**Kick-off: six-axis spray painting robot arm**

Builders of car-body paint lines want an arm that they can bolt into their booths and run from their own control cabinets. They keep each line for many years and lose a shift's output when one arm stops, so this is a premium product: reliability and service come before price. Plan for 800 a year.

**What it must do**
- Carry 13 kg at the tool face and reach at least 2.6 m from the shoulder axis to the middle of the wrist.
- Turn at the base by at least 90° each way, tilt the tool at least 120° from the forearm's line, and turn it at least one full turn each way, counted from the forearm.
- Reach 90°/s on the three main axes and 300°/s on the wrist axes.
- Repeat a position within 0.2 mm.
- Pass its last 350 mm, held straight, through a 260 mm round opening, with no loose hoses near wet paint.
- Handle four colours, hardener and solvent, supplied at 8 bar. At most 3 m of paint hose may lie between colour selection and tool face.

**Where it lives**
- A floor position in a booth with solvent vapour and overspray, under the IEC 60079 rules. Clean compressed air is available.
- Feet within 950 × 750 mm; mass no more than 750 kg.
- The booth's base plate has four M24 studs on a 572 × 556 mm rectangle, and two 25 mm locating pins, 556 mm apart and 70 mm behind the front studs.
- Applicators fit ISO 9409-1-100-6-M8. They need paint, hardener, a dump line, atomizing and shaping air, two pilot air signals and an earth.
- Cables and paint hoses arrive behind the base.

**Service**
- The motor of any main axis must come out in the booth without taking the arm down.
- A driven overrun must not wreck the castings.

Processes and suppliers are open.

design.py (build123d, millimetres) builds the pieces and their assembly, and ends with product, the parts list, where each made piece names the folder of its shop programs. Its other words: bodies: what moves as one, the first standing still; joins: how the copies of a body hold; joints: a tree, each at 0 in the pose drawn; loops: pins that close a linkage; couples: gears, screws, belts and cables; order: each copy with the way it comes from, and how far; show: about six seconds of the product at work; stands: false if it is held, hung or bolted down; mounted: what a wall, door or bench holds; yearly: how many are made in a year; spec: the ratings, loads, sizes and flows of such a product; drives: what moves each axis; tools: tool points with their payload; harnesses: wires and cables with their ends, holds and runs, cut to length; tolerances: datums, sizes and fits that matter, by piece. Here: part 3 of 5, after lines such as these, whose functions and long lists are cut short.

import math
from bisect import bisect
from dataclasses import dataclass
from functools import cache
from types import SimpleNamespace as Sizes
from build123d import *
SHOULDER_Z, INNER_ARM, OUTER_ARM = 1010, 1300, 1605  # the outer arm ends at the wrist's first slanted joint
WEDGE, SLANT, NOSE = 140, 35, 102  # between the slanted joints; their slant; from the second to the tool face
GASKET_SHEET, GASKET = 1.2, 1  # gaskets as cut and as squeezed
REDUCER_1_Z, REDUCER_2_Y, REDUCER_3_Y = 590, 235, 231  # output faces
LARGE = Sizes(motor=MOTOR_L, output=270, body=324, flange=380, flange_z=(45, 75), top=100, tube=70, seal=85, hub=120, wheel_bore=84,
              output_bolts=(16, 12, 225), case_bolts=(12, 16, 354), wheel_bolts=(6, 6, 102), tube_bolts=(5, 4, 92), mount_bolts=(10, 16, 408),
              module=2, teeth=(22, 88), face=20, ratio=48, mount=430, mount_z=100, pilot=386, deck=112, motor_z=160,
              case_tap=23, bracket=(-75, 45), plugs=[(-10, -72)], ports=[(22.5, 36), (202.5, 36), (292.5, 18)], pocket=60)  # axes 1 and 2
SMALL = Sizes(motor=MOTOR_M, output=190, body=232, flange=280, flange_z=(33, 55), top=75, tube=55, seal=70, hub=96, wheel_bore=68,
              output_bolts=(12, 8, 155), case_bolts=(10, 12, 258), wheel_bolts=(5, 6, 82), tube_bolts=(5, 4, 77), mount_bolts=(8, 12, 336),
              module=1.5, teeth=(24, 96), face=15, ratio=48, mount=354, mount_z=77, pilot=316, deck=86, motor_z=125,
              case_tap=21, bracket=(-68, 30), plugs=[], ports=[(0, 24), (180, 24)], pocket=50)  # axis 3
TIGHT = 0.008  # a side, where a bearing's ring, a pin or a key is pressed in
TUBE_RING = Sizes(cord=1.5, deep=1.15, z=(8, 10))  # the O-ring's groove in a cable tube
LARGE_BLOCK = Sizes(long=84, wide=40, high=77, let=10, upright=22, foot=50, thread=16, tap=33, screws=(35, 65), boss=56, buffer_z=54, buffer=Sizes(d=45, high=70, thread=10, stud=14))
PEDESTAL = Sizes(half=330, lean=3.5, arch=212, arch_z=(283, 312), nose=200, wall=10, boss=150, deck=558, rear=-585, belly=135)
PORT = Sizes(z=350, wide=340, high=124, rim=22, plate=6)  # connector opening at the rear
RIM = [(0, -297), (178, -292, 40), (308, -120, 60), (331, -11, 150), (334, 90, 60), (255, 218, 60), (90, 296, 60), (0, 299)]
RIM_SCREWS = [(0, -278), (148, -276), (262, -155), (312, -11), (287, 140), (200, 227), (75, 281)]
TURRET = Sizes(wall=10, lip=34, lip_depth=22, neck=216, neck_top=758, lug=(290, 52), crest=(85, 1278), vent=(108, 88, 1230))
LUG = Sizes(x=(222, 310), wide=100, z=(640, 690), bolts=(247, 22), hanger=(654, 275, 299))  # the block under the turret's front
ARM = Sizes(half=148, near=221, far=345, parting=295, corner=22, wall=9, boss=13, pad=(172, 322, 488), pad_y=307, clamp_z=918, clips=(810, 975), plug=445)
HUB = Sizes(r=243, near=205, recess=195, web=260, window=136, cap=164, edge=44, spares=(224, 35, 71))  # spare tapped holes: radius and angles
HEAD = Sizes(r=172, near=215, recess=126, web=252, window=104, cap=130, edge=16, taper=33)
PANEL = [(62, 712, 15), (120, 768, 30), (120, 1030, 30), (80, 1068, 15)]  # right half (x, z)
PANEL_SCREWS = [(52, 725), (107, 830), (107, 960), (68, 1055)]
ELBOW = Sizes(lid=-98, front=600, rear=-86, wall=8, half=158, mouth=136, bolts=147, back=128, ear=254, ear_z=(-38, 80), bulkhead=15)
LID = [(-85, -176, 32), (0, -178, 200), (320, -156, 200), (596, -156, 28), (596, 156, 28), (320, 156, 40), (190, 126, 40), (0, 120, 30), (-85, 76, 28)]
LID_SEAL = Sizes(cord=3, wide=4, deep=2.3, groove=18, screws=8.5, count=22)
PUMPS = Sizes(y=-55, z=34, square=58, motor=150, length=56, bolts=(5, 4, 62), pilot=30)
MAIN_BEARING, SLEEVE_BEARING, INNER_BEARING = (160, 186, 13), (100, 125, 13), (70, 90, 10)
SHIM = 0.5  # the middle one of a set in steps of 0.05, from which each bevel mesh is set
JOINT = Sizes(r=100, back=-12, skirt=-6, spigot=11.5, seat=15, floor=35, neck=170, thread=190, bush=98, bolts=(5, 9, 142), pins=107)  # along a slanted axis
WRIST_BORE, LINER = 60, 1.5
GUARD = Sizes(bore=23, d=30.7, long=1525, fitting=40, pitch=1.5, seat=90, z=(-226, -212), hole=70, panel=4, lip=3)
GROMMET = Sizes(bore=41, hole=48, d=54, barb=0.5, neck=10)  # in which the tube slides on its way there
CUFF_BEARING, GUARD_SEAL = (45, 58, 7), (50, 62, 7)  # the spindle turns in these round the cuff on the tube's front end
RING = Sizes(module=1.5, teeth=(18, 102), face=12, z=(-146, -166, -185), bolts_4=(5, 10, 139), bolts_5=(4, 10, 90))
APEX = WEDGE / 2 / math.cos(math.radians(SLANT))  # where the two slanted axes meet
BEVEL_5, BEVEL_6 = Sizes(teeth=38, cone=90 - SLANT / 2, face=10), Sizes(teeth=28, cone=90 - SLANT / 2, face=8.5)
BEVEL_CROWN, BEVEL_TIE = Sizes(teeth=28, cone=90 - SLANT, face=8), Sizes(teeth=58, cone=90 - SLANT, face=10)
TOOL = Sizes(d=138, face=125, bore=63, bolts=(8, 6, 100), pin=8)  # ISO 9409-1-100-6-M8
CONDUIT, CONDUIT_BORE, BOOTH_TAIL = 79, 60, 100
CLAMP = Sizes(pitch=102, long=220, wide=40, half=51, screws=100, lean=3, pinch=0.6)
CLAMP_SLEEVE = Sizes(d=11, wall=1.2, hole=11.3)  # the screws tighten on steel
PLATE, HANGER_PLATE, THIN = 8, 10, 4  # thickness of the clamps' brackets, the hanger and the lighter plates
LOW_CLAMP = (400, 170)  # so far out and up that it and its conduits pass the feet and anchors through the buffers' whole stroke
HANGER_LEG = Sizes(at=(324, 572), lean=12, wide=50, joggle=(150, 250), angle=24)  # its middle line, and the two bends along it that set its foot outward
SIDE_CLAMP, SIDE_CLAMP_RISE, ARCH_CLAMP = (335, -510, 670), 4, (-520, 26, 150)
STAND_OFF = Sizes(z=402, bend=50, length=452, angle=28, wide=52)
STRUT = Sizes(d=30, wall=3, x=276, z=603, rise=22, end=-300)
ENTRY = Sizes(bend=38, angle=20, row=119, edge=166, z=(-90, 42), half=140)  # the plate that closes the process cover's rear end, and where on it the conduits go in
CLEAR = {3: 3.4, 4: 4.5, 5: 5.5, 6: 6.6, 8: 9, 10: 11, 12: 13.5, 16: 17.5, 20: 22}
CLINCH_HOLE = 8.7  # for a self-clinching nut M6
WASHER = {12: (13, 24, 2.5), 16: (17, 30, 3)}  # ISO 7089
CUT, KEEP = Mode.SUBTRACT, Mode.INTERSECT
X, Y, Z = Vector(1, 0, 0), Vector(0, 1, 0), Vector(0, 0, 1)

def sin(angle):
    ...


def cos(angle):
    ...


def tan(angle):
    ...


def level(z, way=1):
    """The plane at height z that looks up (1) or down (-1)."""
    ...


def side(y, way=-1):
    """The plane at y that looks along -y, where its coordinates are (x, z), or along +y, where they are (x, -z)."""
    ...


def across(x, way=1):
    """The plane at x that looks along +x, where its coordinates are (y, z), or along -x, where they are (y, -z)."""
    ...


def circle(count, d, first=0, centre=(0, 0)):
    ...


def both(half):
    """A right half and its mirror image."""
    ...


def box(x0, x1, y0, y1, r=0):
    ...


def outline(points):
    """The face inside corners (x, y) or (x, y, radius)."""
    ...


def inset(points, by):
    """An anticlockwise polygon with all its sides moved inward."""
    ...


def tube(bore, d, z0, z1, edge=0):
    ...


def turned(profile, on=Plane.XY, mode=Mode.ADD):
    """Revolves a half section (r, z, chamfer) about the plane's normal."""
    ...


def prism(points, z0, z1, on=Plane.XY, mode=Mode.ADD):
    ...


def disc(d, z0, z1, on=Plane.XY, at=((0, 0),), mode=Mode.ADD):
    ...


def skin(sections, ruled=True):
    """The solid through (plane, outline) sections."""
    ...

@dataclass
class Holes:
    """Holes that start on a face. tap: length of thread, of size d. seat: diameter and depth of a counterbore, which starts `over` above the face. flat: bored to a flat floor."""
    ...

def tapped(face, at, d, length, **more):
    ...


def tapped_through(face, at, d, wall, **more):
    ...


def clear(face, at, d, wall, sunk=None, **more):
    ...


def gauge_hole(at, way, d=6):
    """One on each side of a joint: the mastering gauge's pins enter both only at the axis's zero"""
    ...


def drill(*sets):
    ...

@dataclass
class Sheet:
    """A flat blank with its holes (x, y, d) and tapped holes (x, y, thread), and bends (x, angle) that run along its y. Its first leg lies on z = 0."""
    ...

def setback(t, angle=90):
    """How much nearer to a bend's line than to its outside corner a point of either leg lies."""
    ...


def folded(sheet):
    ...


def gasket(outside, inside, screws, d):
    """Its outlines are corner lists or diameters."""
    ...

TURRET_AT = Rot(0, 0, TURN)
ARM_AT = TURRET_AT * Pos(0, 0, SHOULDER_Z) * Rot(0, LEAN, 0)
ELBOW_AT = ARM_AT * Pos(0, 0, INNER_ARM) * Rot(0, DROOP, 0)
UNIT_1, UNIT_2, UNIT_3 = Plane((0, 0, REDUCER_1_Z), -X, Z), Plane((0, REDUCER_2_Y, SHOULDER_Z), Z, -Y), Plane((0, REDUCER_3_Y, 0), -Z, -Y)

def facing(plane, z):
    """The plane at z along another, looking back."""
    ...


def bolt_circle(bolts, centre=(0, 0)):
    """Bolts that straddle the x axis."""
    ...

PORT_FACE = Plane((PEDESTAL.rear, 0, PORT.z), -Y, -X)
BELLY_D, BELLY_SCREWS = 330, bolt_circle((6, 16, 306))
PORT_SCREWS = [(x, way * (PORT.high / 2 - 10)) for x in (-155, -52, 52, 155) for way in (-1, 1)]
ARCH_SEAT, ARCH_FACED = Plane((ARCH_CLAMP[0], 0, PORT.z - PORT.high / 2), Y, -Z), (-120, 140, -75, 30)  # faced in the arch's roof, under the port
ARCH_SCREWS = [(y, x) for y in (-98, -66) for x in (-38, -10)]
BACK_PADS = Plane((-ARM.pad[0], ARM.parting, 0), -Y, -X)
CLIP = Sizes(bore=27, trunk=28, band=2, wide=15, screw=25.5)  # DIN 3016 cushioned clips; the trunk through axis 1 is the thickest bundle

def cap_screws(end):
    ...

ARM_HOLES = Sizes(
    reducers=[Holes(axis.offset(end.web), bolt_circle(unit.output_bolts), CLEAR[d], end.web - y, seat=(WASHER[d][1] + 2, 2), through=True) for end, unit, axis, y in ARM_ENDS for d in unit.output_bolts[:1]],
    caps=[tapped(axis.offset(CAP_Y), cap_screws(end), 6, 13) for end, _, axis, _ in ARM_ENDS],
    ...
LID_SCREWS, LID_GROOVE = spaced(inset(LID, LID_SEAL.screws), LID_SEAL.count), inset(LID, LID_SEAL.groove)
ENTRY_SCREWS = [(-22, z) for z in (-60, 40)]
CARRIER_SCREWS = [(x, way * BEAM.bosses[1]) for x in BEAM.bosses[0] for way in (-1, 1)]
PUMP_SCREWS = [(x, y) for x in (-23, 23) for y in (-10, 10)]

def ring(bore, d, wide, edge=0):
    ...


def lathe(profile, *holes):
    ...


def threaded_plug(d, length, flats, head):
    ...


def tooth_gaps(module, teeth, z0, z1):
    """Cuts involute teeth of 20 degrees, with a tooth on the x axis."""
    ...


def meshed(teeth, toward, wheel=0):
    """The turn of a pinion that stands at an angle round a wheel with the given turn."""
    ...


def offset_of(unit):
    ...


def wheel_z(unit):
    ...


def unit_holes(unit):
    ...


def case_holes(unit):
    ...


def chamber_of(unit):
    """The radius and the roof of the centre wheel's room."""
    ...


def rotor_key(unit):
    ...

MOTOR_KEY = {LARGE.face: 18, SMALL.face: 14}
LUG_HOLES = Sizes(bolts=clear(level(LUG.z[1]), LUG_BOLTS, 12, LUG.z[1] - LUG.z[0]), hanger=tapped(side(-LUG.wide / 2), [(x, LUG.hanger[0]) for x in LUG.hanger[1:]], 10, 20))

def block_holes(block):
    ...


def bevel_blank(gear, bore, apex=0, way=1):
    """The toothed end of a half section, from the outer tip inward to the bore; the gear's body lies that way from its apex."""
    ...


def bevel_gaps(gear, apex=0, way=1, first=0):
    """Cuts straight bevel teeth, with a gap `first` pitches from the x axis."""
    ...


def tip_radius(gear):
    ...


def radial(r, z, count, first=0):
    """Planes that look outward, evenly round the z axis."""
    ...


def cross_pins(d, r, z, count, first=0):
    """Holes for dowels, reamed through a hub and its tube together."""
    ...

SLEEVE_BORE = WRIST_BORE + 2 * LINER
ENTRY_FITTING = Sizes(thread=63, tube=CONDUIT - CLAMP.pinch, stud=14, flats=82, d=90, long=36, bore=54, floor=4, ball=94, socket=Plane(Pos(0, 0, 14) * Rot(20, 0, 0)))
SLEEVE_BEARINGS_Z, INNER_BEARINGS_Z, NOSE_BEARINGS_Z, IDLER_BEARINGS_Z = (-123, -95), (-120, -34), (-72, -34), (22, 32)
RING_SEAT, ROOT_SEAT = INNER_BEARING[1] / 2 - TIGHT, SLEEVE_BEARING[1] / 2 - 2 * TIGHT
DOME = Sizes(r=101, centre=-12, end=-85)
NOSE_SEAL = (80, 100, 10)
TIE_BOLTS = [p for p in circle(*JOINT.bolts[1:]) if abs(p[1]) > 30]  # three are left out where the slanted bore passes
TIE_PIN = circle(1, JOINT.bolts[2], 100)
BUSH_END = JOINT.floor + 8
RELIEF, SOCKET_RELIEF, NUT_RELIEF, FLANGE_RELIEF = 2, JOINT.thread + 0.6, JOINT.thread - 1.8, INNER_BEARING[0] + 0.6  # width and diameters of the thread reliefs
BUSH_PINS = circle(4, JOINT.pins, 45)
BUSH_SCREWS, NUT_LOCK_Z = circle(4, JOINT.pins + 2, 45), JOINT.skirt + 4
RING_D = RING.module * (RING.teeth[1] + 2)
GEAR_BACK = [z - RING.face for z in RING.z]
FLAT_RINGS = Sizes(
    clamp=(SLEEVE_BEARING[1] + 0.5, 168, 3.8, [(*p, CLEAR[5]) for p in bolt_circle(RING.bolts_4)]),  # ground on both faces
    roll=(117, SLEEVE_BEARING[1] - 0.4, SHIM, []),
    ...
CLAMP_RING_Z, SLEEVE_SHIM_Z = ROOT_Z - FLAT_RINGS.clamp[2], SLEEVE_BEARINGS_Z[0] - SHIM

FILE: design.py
REGISTER, REGISTER_Z = ROOT_SEAT - 0.02, SLEEVE_SHIM_Z - 0.01
RING_RIM = [[(RING_D / 2, back, 0.5), (RING_D / 2, front, 0.5)] for back, front in zip(GEAR_BACK, RING.z)]
GEAR_PIN_Z, GEAR_SEAT, SLEEVE_END = GEAR_BACK[2] - 5, 69, GEAR_BACK[2] - 12  # the flange gear on the inner sleeve
RING_PROFILES = [
    [(58.5, GEAR_BACK[0], 0.5), *RING_RIM[0], (74, RING.z[0]), (74, CLAMP_RING_Z), (REGISTER, CLAMP_RING_Z), (REGISTER, REGISTER_Z, 0.5), (58.5, REGISTER_Z)],
    [(40, GEAR_BACK[1], 0.5), *RING_RIM[1], (54.5, RING.z[1]), (54.5, REGISTER_Z, 0.3), (50.02, REGISTER_Z, 0.5), (50.02, RING.z[1]), (40, RING.z[1])],
    [(GEAR_SEAT / 2, SLEEVE_END, 0.5), (42, SLEEVE_END, 0.5), (42, GEAR_BACK[2]), *RING_RIM[2], (69, RING.z[2]), (66, RING.z[2] - 7), (GEAR_SEAT / 2, RING.z[2] - 7, 0.5)],
]
FLANGE_WEB = RING_PROFILES[2][-1][1]
RING_HOLES = [
    [clear(level(GEAR_BACK[0], -1), bolt_circle(RING.bolts_4), 5, CLAMP_RING_Z - GEAR_BACK[0])],
    [clear(level(GEAR_BACK[1], -1), bolt_circle(RING.bolts_5), 4, RING.face)],
    cross_pins(5, 42, GEAR_PIN_Z, 4),
]
OUTER_SLEEVE = [(40, RING.z[1], 0.5), (50 + TIGHT, RING.z[1], 0.5), (50 + TIGHT, SLEEVE_BEARINGS_Z[1] + 13), (54.5, SLEEVE_BEARINGS_Z[1] + 13), (54.5, -32), (tip_radius(BEVEL_5), -28), *bevel_blank(BEVEL_5, 2 * RING_SEAT, way=-1),
                (RING_SEAT, INNER_BEARINGS_Z[0] - SHIM), (40, INNER_BEARINGS_Z[0] - SHIM)]
OUTER_SLEEVE_HOLES = tapped(level(RING.z[1], -1), bolt_circle(RING.bolts_5), 4, 10)


def bevel_tube(end, shoulder):
    """A tube that carries the inner bearings, with a bevel gear as its head."""
    return [(SLEEVE_BORE / 2, end, 0.5), (35 + TIGHT, end, 0.8), (35 + TIGHT, shoulder), (38.5, shoulder), (38.5, shoulder + 1), (tip_radius(BEVEL_6), shoulder + 1), *bevel_blank(BEVEL_6, SLEEVE_BORE, way=-1)]


CROWN_Z, IDLER_END, SPINDLE_END, SPINDLE_THREAD = IDLER_BEARINGS_Z[1] + 10, 50, -95, -78
WEDGE_GEAR_PHASE, TIE_GEAR_PHASE = 0.5, 0.25  # in pitches, to stand in mesh
INNER_SLEEVE = [(SLEEVE_BORE / 2, SLEEVE_END, 0.5), (GEAR_SEAT / 2 - 0.01, SLEEVE_END, 0.8), (GEAR_SEAT / 2 - 0.01, INNER_BEARINGS_Z[0] - 0.5), (35 + TIGHT, INNER_BEARINGS_Z[0] + 0.5),
                *bevel_tube(0, INNER_BEARINGS_Z[1] + 10)[2:]]
SLEEVE_RELIEF = [(35.5, INNER_BEARINGS_Z[0] + 10), (34.6, INNER_BEARINGS_Z[0] + 14), (34.6, INNER_BEARINGS_Z[1] - 4), (35.5, INNER_BEARINGS_Z[1])]  # between its two bearing seats
IDLER = bevel_tube(-IDLER_END, -IDLER_BEARINGS_Z[0])
# In the spindle, behind the flange's dowels: the seats of the guard seal and of the cuff's bearing, and the rib against which the tube pulls that
SEAL_SEAT_Z, CUFF_Z, RIB_Z = (-87, -79), (-88, -78.5, -70.5), (-71.5, -68.5)
CUFF_SEAT = CUFF_BEARING[1] / 2 - TIGHT

SPINDLE = [*bevel_tube(SPINDLE_END, NOSE_BEARINGS_Z[1] + 10), (SLEEVE_BORE / 2, RIB_Z[1]), (27.5, RIB_Z[1]), (27.5, RIB_Z[0]), (CUFF_SEAT, RIB_Z[0]), (CUFF_SEAT, SEAL_SEAT_Z[1], 0.4),
           (GUARD_SEAL[1] / 2, SEAL_SEAT_Z[1]), (GUARD_SEAL[1] / 2, SEAL_SEAT_Z[0] + 1), (SLEEVE_BORE / 2, SEAL_SEAT_Z[0])]
CUFF_LIP, CUFF_BORE = CUFF_Z[0] + 3, 31
CUFF = [(CUFF_BORE / 2, CUFF_Z[0], 1.5), (GUARD_SEAL[0] / 2, CUFF_Z[0], 1), (GUARD_SEAL[0] / 2, CUFF_Z[1]), (CUFF_BEARING[0] / 2 + TIGHT, CUFF_Z[1]), (CUFF_BEARING[0] / 2 + TIGHT, CUFF_Z[2], 0.4),
        (GUARD.fitting / 2, CUFF_Z[2]), (GUARD.fitting / 2, CUFF_LIP), (CUFF_BORE / 2, CUFF_LIP, 0.5)]
CUFF_RELIEF = GUARD.fitting + 0.6
LINER_END, IDLER_LINER_END = -10.5, -62.8  # the liners' lips all but meet inside each bend, and hide the teeth that mesh there
SPINDLE_PHASE, FLANGE_LOCK_Z, PIN_TIP = 180 / BEVEL_6.teeth, -90.5, SLEEVE_BORE / 2 + 0.2
INNER_SLEEVE_HOLES, IDLER_HOLES, SPINDLE_HOLES = cross_pins(5, 35, GEAR_PIN_Z, 4), cross_pins(4, 35.2, -CROWN_Z - 4, 6), cross_pins(5, 35.2, FLANGE_LOCK_Z, 3, 60 - SPINDLE_PHASE)
CROWN = [(35.02, CROWN_Z, 0.4), (38.5, CROWN_Z), (38.5, CROWN_Z + 0.6), (tip_radius(BEVEL_CROWN), CROWN_Z + 0.6), *bevel_blank(BEVEL_CROWN, SLEEVE_BORE, APEX, -1), (SLEEVE_BORE / 2, IDLER_END + 0.3), (35.02, IDLER_END + 0.3)]
CROWN_HOLES = cross_pins(4, tip_radius(BEVEL_CROWN), CROWN_Z + 4, 6)
BUSH_SEAT = JOINT.floor - SHIM
BUSH_BACK = [(43.5, IDLER_BEARINGS_Z[0]), (RING_SEAT, IDLER_BEARINGS_Z[0]), (RING_SEAT, BUSH_END, 0.5), (JOINT.bush / 2 + 0.02, BUSH_END, 0.6), (JOINT.bush / 2 + 0.02, BUSH_SEAT)]
WEDGE_GEAR = [(tip_radius(BEVEL_5), BUSH_SEAT), *bevel_blank(BEVEL_5, 87), *BUSH_BACK]
IDLER_BUSH = [(60, BUSH_SEAT), (60, 18, 0.5), (43.5, 18), *BUSH_BACK]
IDLER_BUSH_HOLES = clear(level(18, -1), BUSH_SCREWS, 4, BUSH_SEAT - 18, sunk=3)
WEDGE_GEAR_HOLES = Holes(level(BUSH_SEAT), BUSH_PINS, 4.02, 6.5, ream=True)
TIE_BACK, TIE_PILOT = JOINT.spigot + 0.5, MAIN_BEARING[0] / 2 - 0.015  # a tie gear centres in its main bearing's inner ring, and clamps it
TIE_GEAR = [(64.5, TIE_BACK, 1), (TIE_PILOT, TIE_BACK, 0.4), (TIE_PILOT, JOINT.seat + SHIM), (tip_radius(BEVEL_TIE), JOINT.seat + SHIM), *bevel_blank(BEVEL_TIE, 152, APEX, -1), (76, JOINT.seat + 7), (64.5, JOINT.seat + 7, 0.5)]
TIE_GEAR_HOLES = [clear(level(JOINT.seat + 7), TIE_BOLTS, 5, 10), Holes(level(JOINT.seat + 7), TIE_PIN, 5.02, 10, through=True, ream=True)]
FLANGE_PROFILE = [(TOOL.bore / 2, -NOSE, 0.6), (TOOL.face / 2, -NOSE, 0.6), (TOOL.face / 2, 4 - NOSE), (TOOL.d / 2, 4 - NOSE, 1), (TOOL.d / 2, DOME.end - 1, 1), (NOSE_SEAL[0] / 2, DOME.end - 1),
                  (NOSE_SEAL[0] / 2, NOSE_BEARINGS_Z[0], 1), (35.2, NOSE_BEARINGS_Z[0]), (35.2, SPINDLE_THREAD), (35, SPINDLE_THREAD - 0.2), (35, SPINDLE_END - 1), (TOOL.bore / 2, SPINDLE_END - 1)]
TOOL_FACE = level(-NOSE, -1)
FLANGE_HOLES = Sizes(
    bolts=[tapped_through(TOOL_FACE, bolt_circle(TOOL.bolts), 8, NOSE + DOME.end - 1)],
    pin=[Holes(TOOL_FACE, [(TOOL.bolts[2] / 2, 0)], TOOL.pin, 10, ream=True)],
    ways=[Holes(face, [(0, 0)], 6, 24, flat=True) for face in radial(TOOL.d / 2, FLANGE_LOCK_Z, 3, 60)],
    locks=cross_pins(5, TOOL.d / 2, FLANGE_LOCK_Z, 3, 60),
    gauge=[gauge_hole((0, TOOL.d / 2, FLANGE_LOCK_Z - 1.5), Y, 4)],
)
SPACERS = Sizes(
    sleeve=tube(118, 124.8, 0, SLEEVE_BEARINGS_Z[1] - SLEEVE_BEARINGS_Z[0] - SLEEVE_BEARING[2], 0.3),
    inner=tube(84, 89.8, 0, INNER_BEARINGS_Z[1] - INNER_BEARINGS_Z[0] - INNER_BEARING[2], 0.3),
    gear=tube(69.8, 77, 0, INNER_BEARINGS_Z[0] - FLANGE_WEB, 0.3),
    spindle=tube(70.2, 77, 0, NOSE_BEARINGS_Z[1] - NOSE_BEARINGS_Z[0] - INNER_BEARING[2], 0.3),  # the tool flange is tightened on it, through the inner rings alone
)
LINERS = Sizes(**{name: tube(WRIST_BORE, SLEEVE_BORE + 0.08, end, LINER_END, 0.5) for name, end in (("sleeve", SLEEVE_END), ("idler", IDLER_LINER_END), ("spindle", RIB_Z[1]))})


def ring_gear(k):
    with BuildPart() as p:
        turned(RING_PROFILES[k])
        tooth_gaps(RING.module, RING.teeth[1], GEAR_BACK[k], RING.z[k])
        drill(*RING_HOLES[k])
    return p.part


def bevel_gear(profile, gear, holes, apex=0, way=-1, first=0):
    with BuildPart() as p:
        turned(profile)
        bevel_gaps(gear, apex, way, first)
        drill(*holes)
    return p.part


def make_roll_gear():
    return ring_gear(0)


def make_bend_gear():
    return ring_gear(1)


def make_flange_gear():
    return ring_gear(2)


def flat_ring(bore, d, thick, holes):
    with BuildPart() as p:
        with BuildSketch():
            Circle(d / 2)
            for x, y, size in [(0, 0, bore), *holes]:
                with Locations((x, y)):
                    Circle(size / 2, mode=CUT)
        extrude(amount=thick)
    return p.part


def make_clamp_ring():
    return flat_ring(*FLAT_RINGS.clamp)


def make_roll_shim():
    return flat_ring(*FLAT_RINGS.roll)


def make_bend_shim():
    return flat_ring(*FLAT_RINGS.bend)


def make_bush_shim():
    return flat_ring(*FLAT_RINGS.bush)


def make_bearing_shim():
    return flat_ring(*FLAT_RINGS.bearing)


def make_tie_shim():
    return flat_ring(*FLAT_RINGS.tie)


def make_outer_sleeve():
    return bevel_gear(OUTER_SLEEVE, BEVEL_5, [OUTER_SLEEVE_HOLES])


def make_wedge_gear():
    return bevel_gear(WEDGE_GEAR, BEVEL_5, [WEDGE_GEAR_HOLES], way=1, first=WEDGE_GEAR_PHASE)


def make_tie_gear():
    return bevel_gear(TIE_GEAR, BEVEL_TIE, TIE_GEAR_HOLES, APEX, first=TIE_GEAR_PHASE)


def make_inner_sleeve():
    with BuildPart() as p:
        add(bevel_gear(INNER_SLEEVE, BEVEL_6, INNER_SLEEVE_HOLES))
        turned(SLEEVE_RELIEF, mode=CUT)
    return p.part


def make_idler():
    return bevel_gear(IDLER, BEVEL_6, IDLER_HOLES)


def make_idler_crown():
    return bevel_gear(CROWN, BEVEL_CROWN, CROWN_HOLES, APEX)


def make_tool_spindle():
    return bevel_gear(SPINDLE, BEVEL_6, SPINDLE_HOLES)


def make_idler_bush():
    return lathe(IDLER_BUSH, IDLER_BUSH_HOLES)


def make_tool_flange():
    with BuildPart() as p:
        turned(FLANGE_PROFILE)
        turned(tube(66, FLANGE_RELIEF, SPINDLE_END - 1, SPINDLE_END - 1 + RELIEF), mode=CUT)
        drill(*(h for group in vars(FLANGE_HOLES).values() for h in group))
    return p.part


def make_guard_cuff():
    with BuildPart() as p:
        turned(CUFF)
        turned(tube(GUARD.fitting - 2, CUFF_RELIEF, CUFF_LIP, CUFF_LIP + RELIEF), mode=CUT)
    return p.part


def make_sleeve_spacer():
    return lathe(SPACERS.sleeve)


def make_inner_spacer():
    return lathe(SPACERS.inner)


def make_gear_spacer():
    return lathe(SPACERS.gear)


def make_spindle_spacer():
    return lathe(SPACERS.spindle)


def make_sleeve_liner():
    return lathe(LINERS.sleeve)


def make_idler_liner():
    return lathe(LINERS.idler)


def make_spindle_liner():
    return lathe(LINERS.spindle)


# ================================================================ conduit clamps and their brackets
CLAMP_SCREWS = [-CLAMP.screws, 0, CLAMP.screws]
CLAMP_WALL = 3.5
BACK = setback(PLATE)
HANGER_PLANE = Plane((HANGER_LEG.at[0], -LUG.wide / 2, HANGER_LEG.at[1]), (sin(HANGER_LEG.lean), 0, -cos(HANGER_LEG.lean)), -Y)
HANGER_BENDS = [(x, way * HANGER_LEG.angle) for x, way in zip(HANGER_LEG.joggle, (1, -1))]


def on_hanger(leg, points):
    """Places (x, z, size) of the turret, on the blank of the hanger's head (0) or foot (2)."""
    flat = Plane(HANGER_PLANE.location * Sheet(HANGER_PLATE, [], bends=HANGER_BENDS).leg(leg))
    return [(round(p.X, 3), round(p.Y, 3), size) for x, z, size in points for p in [flat.to_local_coords(Vector(x, 0, z))]]


HANGER_HEAD = [(0, HANGER_LEG.wide / 2, 100), *on_hanger(0, [(352, 668, 20), (262, 668, 8), (256, 586, 20)]), (82, -HANGER_LEG.wide / 2, 60)]
HANGER_FOOT = [(300, -HANGER_LEG.wide / 2, 60), *on_hanger(2, [(LOW_CLAMP[0] + x, LOW_CLAMP[1] + z, r) for x, z, r in ((-20, 60, 60), (-20, -114, 8), (20, -114, 8), (20, 50, 60))]), (320, HANGER_LEG.wide / 2, 60)]
HANGER = Sheet(HANGER_PLATE, HANGER_HEAD + HANGER_FOOT, on_hanger(0, [(*p, CLEAR[10]) for p in LUG_HOLES.hanger.at]), on_hanger(2, [(LOW_CLAMP[0], LOW_CLAMP[1] + s, 8) for s in CLAMP_SCREWS]), HANGER_BENDS)
HANGER_AT, HANGER_Y = TURRET_AT * HANGER_PLANE.location, -LUG.wide / 2 - HANGER_PLATE
STRUT_AT, STRUT_LONG = TURRET_AT * side(HANGER_Y).location * Pos(STRUT.x, STRUT.z) * Rot(-STRUT.rise, 0, 90), (HANGER_Y - STRUT.end) / cos(STRUT.rise)
SHELF_BEND, SHELF_ROOT = STRUT.end - SIDE_CLAMP[1] - BACK, [SIDE_CLAMP[0] - STRUT.x + by for by in (-22, 40)]
SHELF = Sheet(PLATE, [(-116, -24, 8), (116, -24, 10), (SHELF_BEND - 22, SHELF_ROOT[0], 12), (SHELF_BEND + 72, SHELF_ROOT[0], 10), (SHELF_BEND + 72, SHELF_ROOT[1], 10), (SHELF_BEND - 60, SHELF_ROOT[1], 40), (-116, 24, 8)],
              taps=[(s, 0, 8) for s in CLAMP_SCREWS], bends=[(SHELF_BEND, -90)])
SHELF_AT = TURRET_AT * Pos(SIDE_CLAMP) * Rot(0, SIDE_CLAMP_RISE, 0) * Plane((0, 0, CLAMP.half), Y, Z).location
ARCH_BEND = ARCH_CLAMP[1] - CLAMP.half - BACK
ARCH_ROW = ARCH_BEND + ARCH_SEAT.origin.Z - ARCH_CLAMP[2] - BACK
ARCH_BRACKET = Sheet(PLATE, [(-114, -56, 8), (ARCH_BEND + 50, -56, 40), (ARCH_ROW + 116, -22, 8), (ARCH_ROW + 116, 22, 8), (-114, 22, 8)],
                     [(*p, CLEAR[8]) for p in ARCH_SCREWS], [(ARCH_ROW + s, 0, 8) for s in CLAMP_SCREWS], [(ARCH_BEND, 90)])
ARCH_BRACKET_AT = ARCH_SEAT.location
CLAMP_STRAP = Sheet(2, box(-156, 156, -CLAMP.wide / 2, CLAMP.wide / 2, 6), [(s, 0, CLEAR[8]) for s in CLAMP_SCREWS], bends=[(way * (CLAMP.long / 2 + 4), -80) for way in (-1, 1)])  # round the stand-off clamp
STAND_OFF_BAR = Sheet(PLATE, [(y, -x, r) for x, y, r in both([(56, -18, 8), (56, 16, 6), (STAND_OFF.wide / 2, 16, 6), (STAND_OFF.wide / 2, STAND_OFF.length - 20, 15), (118, STAND_OFF.length - 20, 8), (118, STAND_OFF.length + 20, 8)])],
                      [(0, y, CLEAR[10]) for y in (-40, 40)], [(STAND_OFF.length, s, 8) for s in CLAMP_SCREWS], [(STAND_OFF.bend, STAND_OFF.angle)])
STAND_OFF_AT = BACK_PADS.location * Pos(ARM.parting - ARM.pad_y, STAND_OFF.z)
ARM_CLAMP = Sizes(skew=25, reach=114, half=20)  # it leans outward, so that the loops have room to follow the elbow
SKEW_BAR = [(20, 20 * tan(ARM_CLAMP.skew) + way * ARM_CLAMP.half / cos(ARM_CLAMP.skew), 8) for way in (-1, 1)]
SKEW_END = [(ARM_CLAMP.reach * cos(ARM_CLAMP.skew) - y * sin(ARM_CLAMP.skew), ARM_CLAMP.reach * sin(ARM_CLAMP.skew) + y * cos(ARM_CLAMP.skew), 8) for y in (-ARM_CLAMP.half, ARM_CLAMP.half)]
ARM_PLATE_HALF = [(20, -56, 8), SKEW_BAR[0], *SKEW_END, SKEW_BAR[1], (20, 56, 8)]
ARM_PLATE = Sheet(PLATE, [(way * x, way * y, r) for way in (1, -1) for x, y, r in ARM_PLATE_HALF], [(0, y, CLEAR[10]) for y in (-40, 40)],
                  [(s * cos(ARM_CLAMP.skew), s * sin(ARM_CLAMP.skew), 8) for s in CLAMP_SCREWS])
ARM_PLATE_AT = BACK_PADS.location * Pos(ARM.parting - ARM.pad_y, ARM.clamp_z)
ENTRY_HOLES = [(ENTRY.row, z) for z in ENTRY.z]
ELBOW_BRACKET = Sheet(THIN, [(0, -ENTRY.half, 20), (ENTRY.edge, -ENTRY.half, 45), (ENTRY.edge, ENTRY.half, 45), (ENTRY.bend - 12, ENTRY.half, 8), (0, 60, 20)],
                      [(-y, z, CLEAR[8]) for y, z in ENTRY_SCREWS] + [(*p, ENTRY_FITTING.thread + 0.5) for p in ENTRY_HOLES], bends=[(ENTRY.bend, ENTRY.angle)])
ELBOW_BRACKET_AT = ELBOW_AT * Plane((ELBOW.rear, 0, 0), -Y, -X).location


def leaning(plan, high):
    """A plan at that height: the long sides, on which the mould's halves shut, lean more than the ends and ribs."""
    return [(x, v - math.copysign(high * tan(CLAMP.lean), v) if abs(v) > CLAMP_WALL else y, r - 0.6) for (x, y, _), (_, v, r) in zip(inset(plan, 0.6), plan)]


def clamp_form(plan, high, edge):
    """The block or one of its pockets, with draft and a rounded top."""
    with BuildPart() as p:
        add(skin([(level(0), plan), (level(high), leaning(plan, high))]))
        fillet(p.faces().sort_by(Axis.Z)[-1].edges(), edge)
    return p.part


def clamp_block():
    return clamp_form(box(-CLAMP.long / 2, CLAMP.long / 2, -CLAMP.wide / 2, CLAMP.wide / 2, 9), CLAMP.half, 2.5)


def make_clamp_half():
    """A shell that is open toward the conduits, which lie on its sides and its middle rib."""
    end, wide, rib = CLAMP.long / 2 - CLAMP_WALL, CLAMP.wide / 2 - CLAMP_WALL, CLAMP.screws - 7.5
    pockets = [(-7.5, 7.5, -wide, wide), *((way * x0, way * x1, y0, y1) for way in (-1, 1) for x0, x1, y0, y1 in ((rib + 1, end, -wide, wide), (9.5, rib - 1, 1, wide), (9.5, rib - 1, -wide, -1)))]
    with BuildPart() as p:
        add(clamp_block())
        for x0, x1, y0, y1 in pockets:
            plan = [(x, y, 5.6 if abs(x) == end else 2.6) for x, y, _ in box(*sorted((x0, x1)), y0, y1)]
            add(clamp_form(plan, CLAMP.half - CLAMP_WALL, CLAMP_WALL / 2), mode=CUT)
        disc(CONDUIT - CLAMP.pinch, -30, 30, Plane.XZ, [(-CLAMP.pitch / 2, 0), (CLAMP.pitch / 2, 0)], CUT)
        disc(CLAMP_SLEEVE.hole, 0, CLAMP.half, at=[(x, 0) for x in CLAMP_SCREWS], mode=CUT)
    return p.part


def make_clamp_sleeve():
    return ring(CLAMP_SLEEVE.d - 2 * CLAMP_SLEEVE.wall, CLAMP_SLEEVE.d, 2 * CLAMP.half)


def make_clamp_strap():
    return folded(CLAMP_STRAP)


def make_hanger():
    return folded(HANGER)


def make_strut():
    with BuildPart() as p:
        turned(tube(STRUT.d - 2 * STRUT.wall, STRUT.d, -STRUT.d, STRUT_LONG + STRUT.d))
        for z, keep in ((0, Keep.TOP), (STRUT_LONG, Keep.BOTTOM)):
            split(bisect_by=Plane(Pos(0, 0, z) * Rot(0, -STRUT.rise, 0)), keep=keep)
    return p.part


def make_clamp_shelf():
    return folded(SHELF)


def make_arch_bracket():
    return folded(ARCH_BRACKET)


def make_stand_off_bar():
    return folded(STAND_OFF_BAR)


def make_arm_clamp_plate():
    return folded(ARM_PLATE)


def make_elbow_bracket():
    return folded(ELBOW_BRACKET)


# ================================================================ plates, gaskets and the harness's brackets
THIN_BACK = setback(THIN)
PORT_OUTLINE = box(-PORT.wide / 2, PORT.wide / 2, -PORT.high / 2, PORT.high / 2, 12)
# Feed-through sockets in the connector plate, by their plug's size
SOCKETS = {23: [(x, 20) for x in (-50, -87, -124)], 17: [(x, -20) for x in (35, 0, -35, -70, -105)], 12: [(x, 20) for x in (-16, 46, 15)]}
SOCKET_THREAD = {23: 24, 17: 20, 12: 16}
AIR_INLET, EARTH_STUD, BOND_STUD, TRAY_SCREWS = (76, 20), (72, -20), (-135, -20), [(106, 16), (126, 16)]
PORT_PLATE = Sheet(PORT.plate, PORT_OUTLINE, [(*p, CLEAR[6]) for p in (*PORT_SCREWS, *TRAY_SCREWS, EARTH_STUD, BOND_STUD)], [(*p, SOCKET_THREAD[size]) for size in SOCKETS for p in SOCKETS[size]] + [(*AIR_INLET, 16)])
PORT_PLATE_AT = PORT_FACE.offset(GASKET).location
TRAY_BEND = 38 - THIN_BACK
TRAY_CLIP, PURGE_AT = (TRAY_BEND + 235, 116 - CLIP.screw), TRAY_BEND + 160
TRAY_FOOT, TRAY_NUTS = [(0, -10), (0, 10)], [TRAY_CLIP, (PURGE_AT - 48, 0), (PURGE_AT + 48, 0)]
BASE_TRAY = Sheet(THIN, [(-10, -22, 5), (TRAY_CLIP[0] + 15, -22, 5), (TRAY_CLIP[0] + 15, 135, 5), (TRAY_CLIP[0] - 15, 135, 5), (TRAY_CLIP[0] - 15, 22, 10), (-10, 22, 5)],
                  [(*p, CLINCH_HOLE) for p in TRAY_FOOT + TRAY_NUTS], bends=[(TRAY_BEND, 90)])
BASE_TRAY_AT = Plane((PEDESTAL.rear - GASKET, -116, PORT.z + 16), -Z, X).location
HOSE_BUNDLE, PAINT_LINE, WRIST_LINE, PILOT_LINE = 22, 8, 6, 4
HOSE_CLIPS, LINE_CLIPS = [(x, z) for z in (-46, 9) for x in (85, 530)], [(560, z) for z in (77, 41)]  # their screws
UNION_SCREWS = [(x, z) for x in (185, 280) for z in (22, 94)]
LID_NUTS = HOSE_CLIPS + LINE_CLIPS + UNION_SCREWS
ELBOW_LID = Sheet(THIN, LID, [(*p, CLEAR[6]) for p in LID_SCREWS] + [(*p, CLINCH_HOLE) for p in LID_NUTS])
CASE_TOP = REDUCER_1_Z + LARGE.motor_z
MAST_BEND = -LARGE.bracket[0] - CLIP.bore / 2 - CLIP.band - THIN_BACK
MAST_CLIPS = [(MAST_BEND - THIN_BACK + z - CASE_TOP - CLIP.screw, 135) for z in (890, SHOULDER_Z)]
MAST_EARTH = (MAST_CLIPS[0][0] + 75, 100)
HARNESS_MAST = Sheet(THIN, [(-14, -58, 5), (14, -58, 5), (14, 58, 8), (MAST_CLIPS[1][0] + 45, 58, 5), (MAST_CLIPS[1][0] + 45, 148, 5), (-14, 148, 30)],
                     [(0, way * LARGE.bracket[1], CLEAR[6]) for way in (-1, 1)] + [(*p, CLINCH_HOLE) for p in MAST_CLIPS] + [(*MAST_EARTH, CLEAR[6])], bends=[(MAST_BEND, 90)])
HARNESS_MAST_AT = Plane((-LARGE.bracket[0], 0, CASE_TOP), -X, Z).location
BOARD = Sizes(long=150, wide=110, thick=1.6, holes=[(x, y) for x in (-70, 0, 70) for y in (-50, 50)], lift=10)
BATTERY = Sizes(long=62, wide=38, high=20, ears=38)
BOARD_BEND = 72 - THIN_BACK
BOARD_CENTRE, BATTERY_CENTRE = (BOARD_BEND + 125, 14), (BOARD_BEND + 240, 14)
BOARD_BRACKET = Sheet(THIN, [(-58, -14, 5), (20, -14, 8), (20, -44, 5), (BATTERY_CENTRE[0] + 24, -44, 5), (BATTERY_CENTRE[0] + 24, 72, 5), (20, 72, 5), (20, 14, 8), (-58, 14, 5)],
                      [(way * LARGE.bracket[1], 0, CLEAR[6]) for way in (-1, 1)],
                      [(BOARD_CENTRE[0] + x, BOARD_CENTRE[1] + y, 3) for x, y in BOARD.holes] + [(BATTERY_CENTRE[0], BATTERY_CENTRE[1] + way * BATTERY.ears, 3) for way in (-1, 1)], [(BOARD_BEND, 90)])
BOARD_BRACKET_AT = Plane((-LARGE.bracket[0], 0, CASE_TOP + THIN), -Y, Z).location
SHELF_3_BEND = 21 - THIN_BACK
ELBOW_CLIP, ELBOW_EARTH, NOZZLE = (SHELF_3_BEND + 92, 115), (SHELF_3_BEND + 64, 82), (SHELF_3_BEND + 36, 115)
HARNESS_SHELF = Sheet(THIN, [(-8, -38, 6), (8, -38, 4), (8, 40, 4), (2, 50, 4), (2, 68, 3), (ELBOW_CLIP[0] + 36, 68, 5), (ELBOW_CLIP[0] + 36, 128, 5), (-22, 128, 5), (-22, 10, 10)],
                      [(0, way * SMALL.bracket[1], CLEAR[6]) for way in (-1, 1)] + [(*ELBOW_CLIP, CLINCH_HOLE), (*ELBOW_EARTH, CLEAR[6]), (*NOZZLE, 8.4)], bends=[(SHELF_3_BEND, 90)])
HARNESS_SHELF_AT = UNIT_3.location * Pos(SMALL.bracket[0], 0, SMALL.motor_z)


def make_connector_plate():
    return folded(PORT_PLATE)


def make_base_tray():
    return folded(BASE_TRAY)


def make_elbow_lid():
    return folded(ELBOW_LID)


def make_harness_mast():
    return folded(HARNESS_MAST)


def make_board_bracket():
    return folded(BOARD_BRACKET)


def make_harness_shelf():
    return folded(HARNESS_SHELF)


def make_belly_plate():
    with BuildPart() as p:
        with BuildSketch():
            Circle(BELLY_D / 2)
            with Locations(*BELLY_SCREWS):
                Circle(CLEAR[6] / 2, mode=CUT)
        extrude(amount=THIN)
    return p.part


GASKETS = Sizes(
    belly=(BELLY_D, 2 * PEDESTAL.belly + 10, BELLY_SCREWS, 6),
    shoulder=(2 * HUB.cap, 2 * HUB.window, cap_screws(HUB), 6),
    elbow=(2 * HEAD.cap, 2 * HEAD.window, cap_screws(HEAD), 6),
    port=(PORT_OUTLINE, inset(PORT_OUTLINE, PORT.rim - 2), PORT_SCREWS, 6),
    cover=(inset(both(RIM), 1), inset(both(RIM), 31), both(RIM_SCREWS), 8),
    panel=(both(PANEL), inset(both(PANEL), 24), both(PANEL_SCREWS), 6),
)


def make_belly_gasket():
    return gasket(*GASKETS.belly)


def make_shoulder_gasket():
    return gasket(*GASKETS.shoulder)


def make_elbow_gasket():
    return gasket(*GASKETS.elbow)


def make_port_gasket():
    return gasket(*GASKETS.port)


def make_cover_gasket():
    return gasket(*GASKETS.cover)


def make_panel_gasket():
    return gasket(*GASKETS.panel)


def lid_gasket():
    """An endless cord, as it lies in the elbow housing's groove."""
    way = Pos(0, 0, -LID_SEAL.deep / 2) * outline(LID_GROOVE).outer_wire()
    with BuildPart() as p:
        with BuildSketch(Plane(way @ 0, Z, way % 0)):
            Circle(LID_SEAL.cord / 2)
        sweep(path=way)
    return p.part


def make_measurement_board():
    with BuildPart() as p:
        with BuildSketch():
            Rectangle(BOARD.long, BOARD.wide)
            with Locations(*BOARD.holes):
                Circle(1.6, mode=CUT)
        extrude(amount=BOARD.thick)
    return p.part


def board_spacer():
    with BuildPart() as p:
        add(threaded_plug(3, 6, 5.5, BOARD.lift))
        disc(3, BOARD.lift - 7, BOARD.lift, mode=CUT)
    return p.part


def battery():
    with BuildPart() as p:
        prism(box(-BATTERY.wide / 2, BATTERY.wide / 2, -BATTERY.long / 2, BATTERY.long / 2, 4), 0, BATTERY.high)
        prism(box(-6, 6, -BATTERY.ears - 5, BATTERY.ears + 5, 3), 0, 2)
        disc(CLEAR[3], 0, 2, at=[(0, -BATTERY.ears), (0, BATTERY.ears)], mode=CUT)
    return p.part


def feed_through(size):
    """A sealed socket that screws into the plate, with a mouth on each side."""
    r, thread = size / 2, SOCKET_THREAD[size] / 2
    return lathe([(0, -18), (r - 2, -18), (r - 2, -6), (r - 0.5, -6), (r - 0.5, -18), (thread - 0.3, -18), (thread - 0.3, -8), (thread, -8), (thread, 0), (thread + 3, 0), (thread + 3, 4, 1), (r, 4), (r, 22), (r - 1.5, 22), (r - 1.5, 8), (0, 8)])


def hose_fitting(thread, flats, inside=0, long=7, d=12):
    with BuildPart() as p:
        add(threaded_plug(thread, long, flats, 6))
        disc(d, -inside, 18)
        disc(5, -inside - long, 18, mode=CUT)
    return p.part


STUD_COLLAR, STUD_TAIL = 4, 13
PURGE_BLEED = tapped(Plane((40, 0, 22), Y, X), [(0, 0)], 5, 6)  # a second outlet, which flushes the pedestal
PURGE_PORTS = Sizes(inlet=Plane((-40, 8, 22), Y, -X), outlet=Plane((-20, 22, 22), X, Y), socket=Plane((-50, -12.5, 22), Y, -X))
SENSOR_SOCKET = Plane((0, -7, -47), X, -Y)


def earth_stud():
    """Ring terminals lie between its collar and its nut."""
    with BuildPart() as p:
        add(threaded_plug(6, STUD_TAIL, 11, STUD_COLLAR))
        disc(6, 0, 14)
        with BuildSketch(level(STUD_COLLAR + 2)):
            RegularPolygon(5, 6, major_radius=False)
        extrude(amount=5)
    return p.part


def purge_unit():
    """Regulator and purge valve on one block. It is set to 300 l/min, which the relief valve passes at about 2 kPa."""
    with BuildPart() as p:
        prism(box(-56, 56, -9, 9, 4), 0, 4)
        prism(box(-40, 40, -22, 22, 2), 0, 34)
        disc(28, 34, 50, at=[(20, 0)])
        for port in (PURGE_PORTS.inlet, PURGE_PORTS.outlet):
            disc(6, -24, 0, port, mode=CUT)
        disc(14, -10, 0, PURGE_PORTS.socket)
        turned(tube(8, 11, -9, 0), PURGE_PORTS.socket, CUT)
        disc(CLEAR[6], 0, 4, at=[(-48, 0), (48, 0)], mode=CUT)
        drill(PURGE_BLEED)
    return p.part


def relief_valve():
    """The purge's outlet. One switch in it closes at 250 l/min, the other at 1 kPa over the booth's air; their socket is in its stem."""
    with BuildPart() as p:
        turned([(0, -54), (9, -54, 1), (9, -14), (10, -14), (10, 0), (15, 0), (15, 8), (0, 8)])
        prism(box(-19, 19, -17, 17, 5), 8, 52)
        disc(12, -39, 36, mode=CUT)
        disc(10, -10, 10, across(0), [(0, -33)], CUT)
        disc(16, -4, 17, Plane.XZ, [(0, 34)], CUT)
        prism(box(-9, 9, -8, 6), 0, 3, SENSOR_SOCKET, CUT)
        turned(tube(5, 8, -8, 0), SENSOR_SOCKET, CUT)
    return p.part

def silencer():
    return lathe([(5, -10), (8, -10), (8, 0), (11, 0), (11, 14), (19, 14, 2), (19, 46, 6), (0, 46), (0, 36), (5, 36)])


def latch():
    """A clamping lever: its stud screws into the arm, and its lever lies along the cover."""
    with BuildPart() as p:
        turned([(0, -15), (4, -15, 0.5), (4, 0), (17, 0), (17, 5, 1.5), (11, 5), (11, 30, 3), (0, 30)])
        prism([(0, 18), (62, 14, 30), (86, 4, 3), (90, 12, 3), (64, 25, 30), (0, 29)], -8, 8, Plane.XZ)
    return p.part


# ================================================================ paint equipment
# Three pairs of valves (four colours, solvent and air) feed the paint's gallery, and the last pair (hardener and solvent) a gallery of its own
MANIFOLD = Sizes(x=950, long=160, wide=60, high=30, valves=(-48, -18, 12, 48), port=13.5, screws=[(x, y) for x in (-68, 68) for y in (-20, 20)])
VALVE_SEAT = Sizes(bore=4, d=10, apex=25.5)  # a cone of 90 degrees, with its apex so deep under the block's side
PORT_RING = Sizes(cord=1.5, wide=2, deep=1.15)  # each port's O-ring, and its recess round the thread
EARTH_CLIP, EARTH_CLIP_BORE = (855, 72), 4
CARRIER_NUTS = [*((MANIFOLD.x + x, y) for x, y in MANIFOLD.screws), EARTH_CLIP]
CARRIER_BEND = 1138
CARRIER_EYE = (CARRIER_BEND + 92, 80)  # in the tongue that leads the guard tube past the valves
CARRIER = Sheet(THIN, [(715, -85, 12), (CARRIER_BEND - 20, -85, 12), (CARRIER_BEND - 20, CARRIER_EYE[1] - 31, 8), *box(715, CARRIER_EYE[0] + 31, CARRIER_EYE[1] - 31, CARRIER_EYE[1] + 31, 28)[1:]],
                [(*p, CLEAR[8]) for p in CARRIER_SCREWS] + [(*p, CLINCH_HOLE) for p in CARRIER_NUTS] + [(*CARRIER_EYE, GROMMET.hole)], bends=[(CARRIER_BEND, 90)])
# The applicator's hoses begin in a channel on the elbow lid, which gives them the outer arm's whole length to twist in
CHANNEL = Sizes(x=(130, 330), z=(8, 108), high=70, rows=(26, 54), guard=(40, 76))
CHANNEL_BENDS = (CHANNEL.x[0] + THIN_BACK, CHANNEL.x[1] - THIN_BACK)


def on_flange(k, high):
    """The blank's x at that height on the channel's rear (0) or front (1) flange."""
    return CHANNEL_BENDS[k] + (2 * k - 1) * (high - THIN_BACK)


UNIONS = {"Paint union": [(on_flange(1, CHANNEL.rows[0]), 24)], "Hardener union": [(on_flange(1, CHANNEL.rows[1]), 24)],
          "Dump union": [(on_flange(0, CHANNEL.rows[0]), 90)], "Air union": [(on_flange(0, CHANNEL.rows[1]), z) for z in (90, 56)]}
PILOT_UNIONS = [(on_flange(0, CHANNEL.rows[0]), z) for z in (62, 38)]  # air for the applicator's trigger and its dump valve
GUARD_HOLE, AIR_OUTLETS = (on_flange(1, CHANNEL.guard[0]), CHANNEL.guard[1]), [Plane((0, way * 7, 34)) for way in (-1, 1)]
UNION_BRACKET = Sheet(THIN, box(on_flange(0, CHANNEL.high), on_flange(1, CHANNEL.high), *CHANNEL.z, 8),
                      [(*p, CLEAR[6]) for p in UNION_SCREWS] + [(*p, 16.5) for row in UNIONS.values() for p in row] + [(*p, 12.5) for p in PILOT_UNIONS] + [(*GUARD_HOLE, GUARD.fitting + 0.5)],
                      bends=[(x, 90) for x in CHANNEL_BENDS])
VALVE_FACES = [Plane((0, way * MANIFOLD.wide / 2, MANIFOLD.high / 2), -X * way, Y * way) for way in (-1, 1)]
VALVE_ROWS = [[(way * x, 0) for x in MANIFOLD.valves] for way in (1, -1)]
OUTLET = Plane((-MANIFOLD.long / 2, 0, MANIFOLD.high / 2), Z, -X)
HARDENER_OUTLET, ELBOW_MOUTH = facing(OUTLET, -MANIFOLD.long), Plane((0, 20, 13), X, Y)
RECESS = {thread: (thread + 2 * PORT_RING.wide, PORT_RING.deep) for thread in (10, 16)}
MANIFOLD_HOLES = Sizes(
    valves=[Holes(face, row, 16, 20, tap=11.5, fine=1.5, seat=RECESS[16]) for face, row in zip(VALVE_FACES, VALVE_ROWS)],
    seats=[Holes(face.offset(-20), row, VALVE_SEAT.bore, MANIFOLD.wide / 2 - 20, through=True) for face, row in zip(VALVE_FACES, VALVE_ROWS)],
    outlet=[tapped(OUTLET, [(0, 0)], 10, 9, fine=1, seat=RECESS[10])],
    gallery=[Holes(OUTLET, [(0, 0)], 7, MANIFOLD.long / 2 + MANIFOLD.valves[2] + 3), Holes(HARDENER_OUTLET, [(0, 0)], 7, MANIFOLD.long / 2 - MANIFOLD.valves[3] + 3)],
    end=[tapped(HARDENER_OUTLET, [(0, 0)], 10, 9, fine=1, seat=RECESS[10])],
    supplies=[tapped(level(MANIFOLD.high), [(x, way * MANIFOLD.port) for way in (-1, 1) for x in MANIFOLD.valves], 10, 8.5, fine=1, seat=RECESS[10])],
    screws=[clear(level(MANIFOLD.high), MANIFOLD.screws, 6, MANIFOLD.high)],
    earth=[tapped(level(MANIFOLD.high), [(sum(MANIFOLD.valves[2:]) / 2, 0)], 6, 15)],  # between the galleries
)
VALVE_PILOT = Plane((0, 11, 40), X, Y)
PUMP_INLET, PUMP_OUTLET = (Plane((0, way * 13, PUMPS.length + 16)) for way in (-1, 1))
PUMP_MOTOR_HOLES = tapped(level(0, -1), bolt_circle(PUMPS.bolts), 5, 12)
PUMP_SOCKET = level(PUMPS.motor + 12)
REGULATOR_OUTLET = level(72)


def make_carrier_plate():
    return folded(CARRIER)


def make_union_bracket():
    return folded(UNION_BRACKET)


def air_union():
    """A Y: two thin hoses carry the air of one thick one, and bear more twist."""
    with BuildPart() as p:
        add(hose_fitting(16, 19, 22, 11))
        prism(box(-7, 7, -14, 14, 6), 10, 24)
        disc(5, 0, 18, mode=CUT)
        for outlet in AIR_OUTLETS:
            disc(11, -10, 0, outlet)
            disc(4, -19, 0, outlet, mode=CUT)
        disc(3.8, -7, 7, Plane.XZ, [(0, 17)], CUT)
    return p.part


def make_colour_manifold():
    with BuildPart() as p:
        Box(MANIFOLD.long, MANIFOLD.wide, MANIFOLD.high, align=(Align.CENTER, Align.CENTER, Align.MIN))
        drill(*(h for group in vars(MANIFOLD_HOLES).values() for h in group))
        for row in MANIFOLD_HOLES.valves:
            for seat in row.seats(PORT_RING.deep):
                turned([(0, -VALVE_SEAT.apex), (VALVE_SEAT.d / 2, VALVE_SEAT.d / 2 - VALVE_SEAT.apex), (VALVE_SEAT.d / 2, 0), (0, 0)], Plane(seat), CUT)
    return p.part


def colour_valve():
    """Shut: its spring presses the needle's PTFE cone on the seat. Its hexagon and its pilot's swivel elbow lie within its body's circle, so that it screws in between its neighbours."""
    with BuildPart() as p:
        turned([(0, 1 - VALVE_SEAT.apex), (1, 1 - VALVE_SEAT.apex), (2.6, 2.6 - VALVE_SEAT.apex), (2.6, -9), (8, -9), (8, 0), (13, 0), (13, 29, 1), (5, 29), (5, 46, 1), (0, 46)])
        prism(circle(6, 14 / cos(30), 30), 29, 35)
        disc(9, -11, 0, VALVE_PILOT)
    return p.part


def elbow_fitting():
    with BuildPart() as p:
        add(threaded_plug(10, 7, 17, 20))
        disc(12, -20, 0, ELBOW_MOUTH)
        disc(5, -7, 16, mode=CUT)
        disc(4.8, -20, 0, ELBOW_MOUTH, mode=CUT)
    return p.part


def paint_regulator():
    with BuildPart() as p:
        add(threaded_plug(10, 7, 17, 8))
        turned([(0, 8), (14, 8, 1), (14, 56, 1), (6, 56), (6, 72), (0, 72)])
        turned([(0, 0), (12, 0), (12, 12), (22, 12), (22, 24, 3), (8, 30), (0, 30)], Plane((0, 0, 32), Y, X))
        disc(5, -7, 72, mode=CUT)
    return p.part


def gear_pump():
    """The valve on its side opens from outlet to inlet: it relieves a blocked line, and lets flushing solvent past the gears."""
    half = PUMPS.square / 2
    with BuildPart() as p:
        prism(box(-half, half, -half, half, 5), 0, PUMPS.length)
        turned([(0, -6), (PUMPS.pilot / 2, -6, 0.5), (PUMPS.pilot / 2, 0), (0, 0)])
        prism(box(-4.1, 4.1, -4.1, 4.1), -6, 12, mode=CUT)
        for port in (PUMP_INLET, PUMP_OUTLET):
            disc(12, -16, 0, port)
            disc(5, -34, 0, port, mode=CUT)
        disc(4, -13, 13, Plane.XZ, [(0, PUMPS.length - 14)], CUT)
        disc(20, 0, 10, Plane((-half, 0, PUMPS.length - 14), Y, -X))
        disc(CLEAR[5], 0, PUMPS.length, at=PUMP_SCREWS, mode=CUT)
    return p.part


def pump_motor():
    half = PUMPS.square / 2
    with BuildPart() as p:
        prism(box(-half, half, -half, half, 6), 0, PUMPS.motor)
        turned([(0, -4), (PUMPS.pilot / 2, -4, 0.5), (PUMPS.pilot / 2, 0), (0, 0)])
        prism(box(-4, 4, -4, 4), -ELBOW.bulkhead - 10, 0)
        disc(20, -12, 0, PUMP_SOCKET)
        turned(tube(13, 16, -11, 0), PUMP_SOCKET, CUT)
        drill(PUMP_MOTOR_HOLES)
    return p.part


# ================================================================ assembly: where each copy stands, what it moves with, and when it is put in
PLACES, BODIES, JOINS = {}, {"pedestal": []}, []


def fit(name, body, *places):
    """Enters copies of a piece, and gives their names."""
    first = len(PLACES.setdefault(name, []))
    PLACES[name] += places
    names = [f"{name}-{first + k + 1}" for k in range(len(places))]
    BODIES.setdefault(body, []).extend(names)
    return names


def way_of(place, way=Z):
    return [round(v, 10) for v in (place * Pos(way)).position - place.position]


def point_of(place, *point):
    return [round(v, 9) for v in (place * Pos(*point)).position]


def step(names, place, way=Z, travel=80):
    return {"put": names, "from": way_of(place, way), "travel": travel}


def put(name, body, *places, way=Z, travel=80, into=None, join="press"):
    names = fit(name, body, *places)
    JOINS.extend([copy, last(into), join] for copy in names if into)
    return step(names, places[0], way, travel)


def last(name):
    return f"{name}-{len(PLACES[name])}"


def group(name, steps, place, way=Z, travel=300):
    return [{"group": name, "steps": steps}, step([f"@{name}"], place, way, travel)]


def screws(size, body, place, seats):
    seats = seats.seats() if isinstance(seats, Holes) else seats
    return put(f"Screw {size}", body, *(place * seat for seat in seats), travel=int(size.split()[0].split("x")[1]) + 5)


def bolted(size, body, place, holes):
    """Screws on hardened washers, which spread their load over the aluminium."""
    d = int(size[1:].split("x")[0])
    return [put(f"Washer M{d}", body, *(place * seat for seat in holes.seats()), travel=20), screws(size, body, place, holes.seats(WASHER[d][2]))]


def spots(points, z):
    return [Pos(*p[:2], z) for p in points]


def bearing(name, place, way, inner, outer, travel=120):
    """inner and outer: the body that the ring moves with, and the copy that it is pressed on or into."""
    names = []
    for part, (body, seat) in (("inner", inner), ("outer", outer)):
        names += fit(f"{name} {part} ring", body, place)
        JOINS.extend([[names[-1], seat, "press"]] if seat else [])
    return step(names, place, way, travel)


def drive_unit(n, unit, at, carrier, driven, posed):
    """Reducer, centre wheel, gear case, cable tube and motor, built on the bench."""
    size, holes, case, motor = "Large" if unit is LARGE else "Small", unit_holes(unit), case_holes(unit), unit.motor
    wheel, rotor, motor_at = f"centre wheel {n}", f"rotor {n}", at * Pos(offset_of(unit), 0, unit.motor_z)
    shaft, output = motor_at * meshed(unit.teeth, 0), at * Rot(0, 0, posed)
    wheel_screw, case_screw, motor_screw = ("M6x25", "M12x50", "M10x30") if unit is LARGE else ("M5x20", "M10x40", "M8x25")
    return [
        step(fit(f"{size} reducer case", carrier, at) + fit(f"{size} reducer output", driven, output) + fit(f"{size} reducer input", wheel, at), at),
        *(put("Plug M10", carrier, at * port.seats()[0], travel=20) for port in holes.ports),
        put(f"{size} centre wheel", wheel, at * Pos(0, 0, wheel_z(unit))),
        screws(wheel_screw, wheel, at * Pos(0, 0, wheel_z(unit)), holes.wheel),
        put(f"O-ring {unit.body}", carrier, at * Pos(0, 0, unit.flange_z[1] + 1.15)),
        *group(f"gear case {n}", [
            put(f"{size} gear case", carrier, at),
            put(f"{size} tube seal", carrier, at * Pos(0, 0, chamber_of(unit)[1]), way=-Z, into=f"{size} gear case"),
            *(put("Oil vessel" if n == 1 else "Plug M10", carrier, at * plug.seats()[0]) for plug in case.plugs),
        ], at),
        screws(case_screw, carrier, at, holes.flange),  # the M12 are tightened to 55 kN, the M10 to 40 kN
        *group(f"cable tube {n}", [
            put(f"{size} cable tube", driven, output),
            put(f"{size} tube O-ring", driven, output * Pos(0, 0, sum(TUBE_RING.z) / 2), travel=180),
        ], output, -Z, 180),
        screws("M5x12", driven, output, holes.tube_flange),
        *(put(f"{size} tube bush", driven, output * mouth.location, travel=30, into=f"{size} cable tube") for mouth in (level(-4, -1), level(unit.motor_z))),
        *group(f"motor {n}", [
            step(fit(f"{size} motor stator", carrier, motor_at) + fit(f"{size} motor rotor", rotor, shaft), at),
            put(f"O-ring {motor.pilot}", carrier, motor_at * Pos(0, 0, -0.77), way=-Z),
            put(f"Key 6x{MOTOR_KEY[unit.face]}", rotor, shaft * rotor_key(unit), travel=20, into=f"{size} motor rotor"),
            put(f"{size} motor pinion", rotor, shaft * Pos(0, 0, -motor.reach - 1), way=-Z),
            put("Pinion washer", rotor, shaft * Pos(0, 0, -motor.reach - 3), way=-Z),
            screws("M6x16", rotor, shaft, [level(-motor.reach - 3, -1).location]),
        ], at, travel=100),
        screws(motor_screw, carrier, motor_at, holes.motor),
    ]


def stop_blocks(body, link, places, block=LARGE_BLOCK):
    (size, screw), holes = ("Large", "M16x80") if block is LARGE_BLOCK else ("Small", "M10x60"), block_holes(block)
    return [s for place in places for at in [link * place.offset(-block.let).location] for s in (
        put(f"{size} stop block", body, at), screws(screw, body, at, holes.foot), put(f"{size} buffer", body, at * holes.buffer.seats()[0], travel=20))]


def clip(name, body, *places, screw="M6x10"):
    return [put(name, body, *places), screws(screw, body, Location(), [at * Pos(0, 0, CLIP.band) for at in places])]


def clinched(name, body, at, sheet, under=(), over=()):
    """A sheet with nuts pressed into its underside and its top."""
    return [put(name, body, at), *(put("Clinch nut", body, *(at * sheet.spot(*p, top) for p in points), travel=20, into=name) for points, top in ((under, False), (over, True)) if points)]


def earthed(body, at, sheet, point, top=False):
    return [put("Earth stud", body, at * sheet.spot(*point, top)), put("Earth nut", body, at * sheet.spot(*point, not top), travel=20)]


def covered(gasket_name, name, body, at, size, seats, aside=None):
    steps = [put(gasket_name, body, at), put(name, body, at * Pos(0, 0, GASKET), travel=200), screws(size, body, at * Pos(0, 0, GASKET), seats)]
    return [{"put": s["put"], "path": [way_of(at, Z * 42), way_of(at, aside)]} for s in steps] if aside else steps


# Clips of the harness, from the pedestal outward
MAST_AT, BOARD_BRACKET_ON, SHELF_3_AT = TURRET_AT * HARNESS_MAST_AT, TURRET_AT * BOARD_BRACKET_AT, ELBOW_AT * HARNESS_SHELF_AT
BASE_CLIP = BASE_TRAY_AT * BASE_TRAY.spot(*TRAY_CLIP) * Rot(0, 0, -90)
TURRET_CLIPS = [MAST_AT * HARNESS_MAST.spot(*p, top=False) * Rot(0, 0, 180) for p in MAST_CLIPS]
ARM_CLIPS = [ARM_AT * seat for seat in ARM_HOLES.clips[0].seats()]
ELBOW_CLIP_AT = SHELF_3_AT * HARNESS_SHELF.spot(*ELBOW_CLIP, top=False) * Rot(0, 0, 180)
BOARD_AT = BOARD_BRACKET_ON * BOARD_BRACKET.spot(*BOARD_CENTRE, top=False) * Pos(0, 0, BOARD.lift)
BATTERY_AT = BOARD_BRACKET_ON * BOARD_BRACKET.spot(*BATTERY_CENTRE, top=False)
PURGE_UNIT_AT = BASE_TRAY_AT * BASE_TRAY.spot(PURGE_AT, 0)
VENT_AT = TURRET_AT * Pos(TURRET.vent)
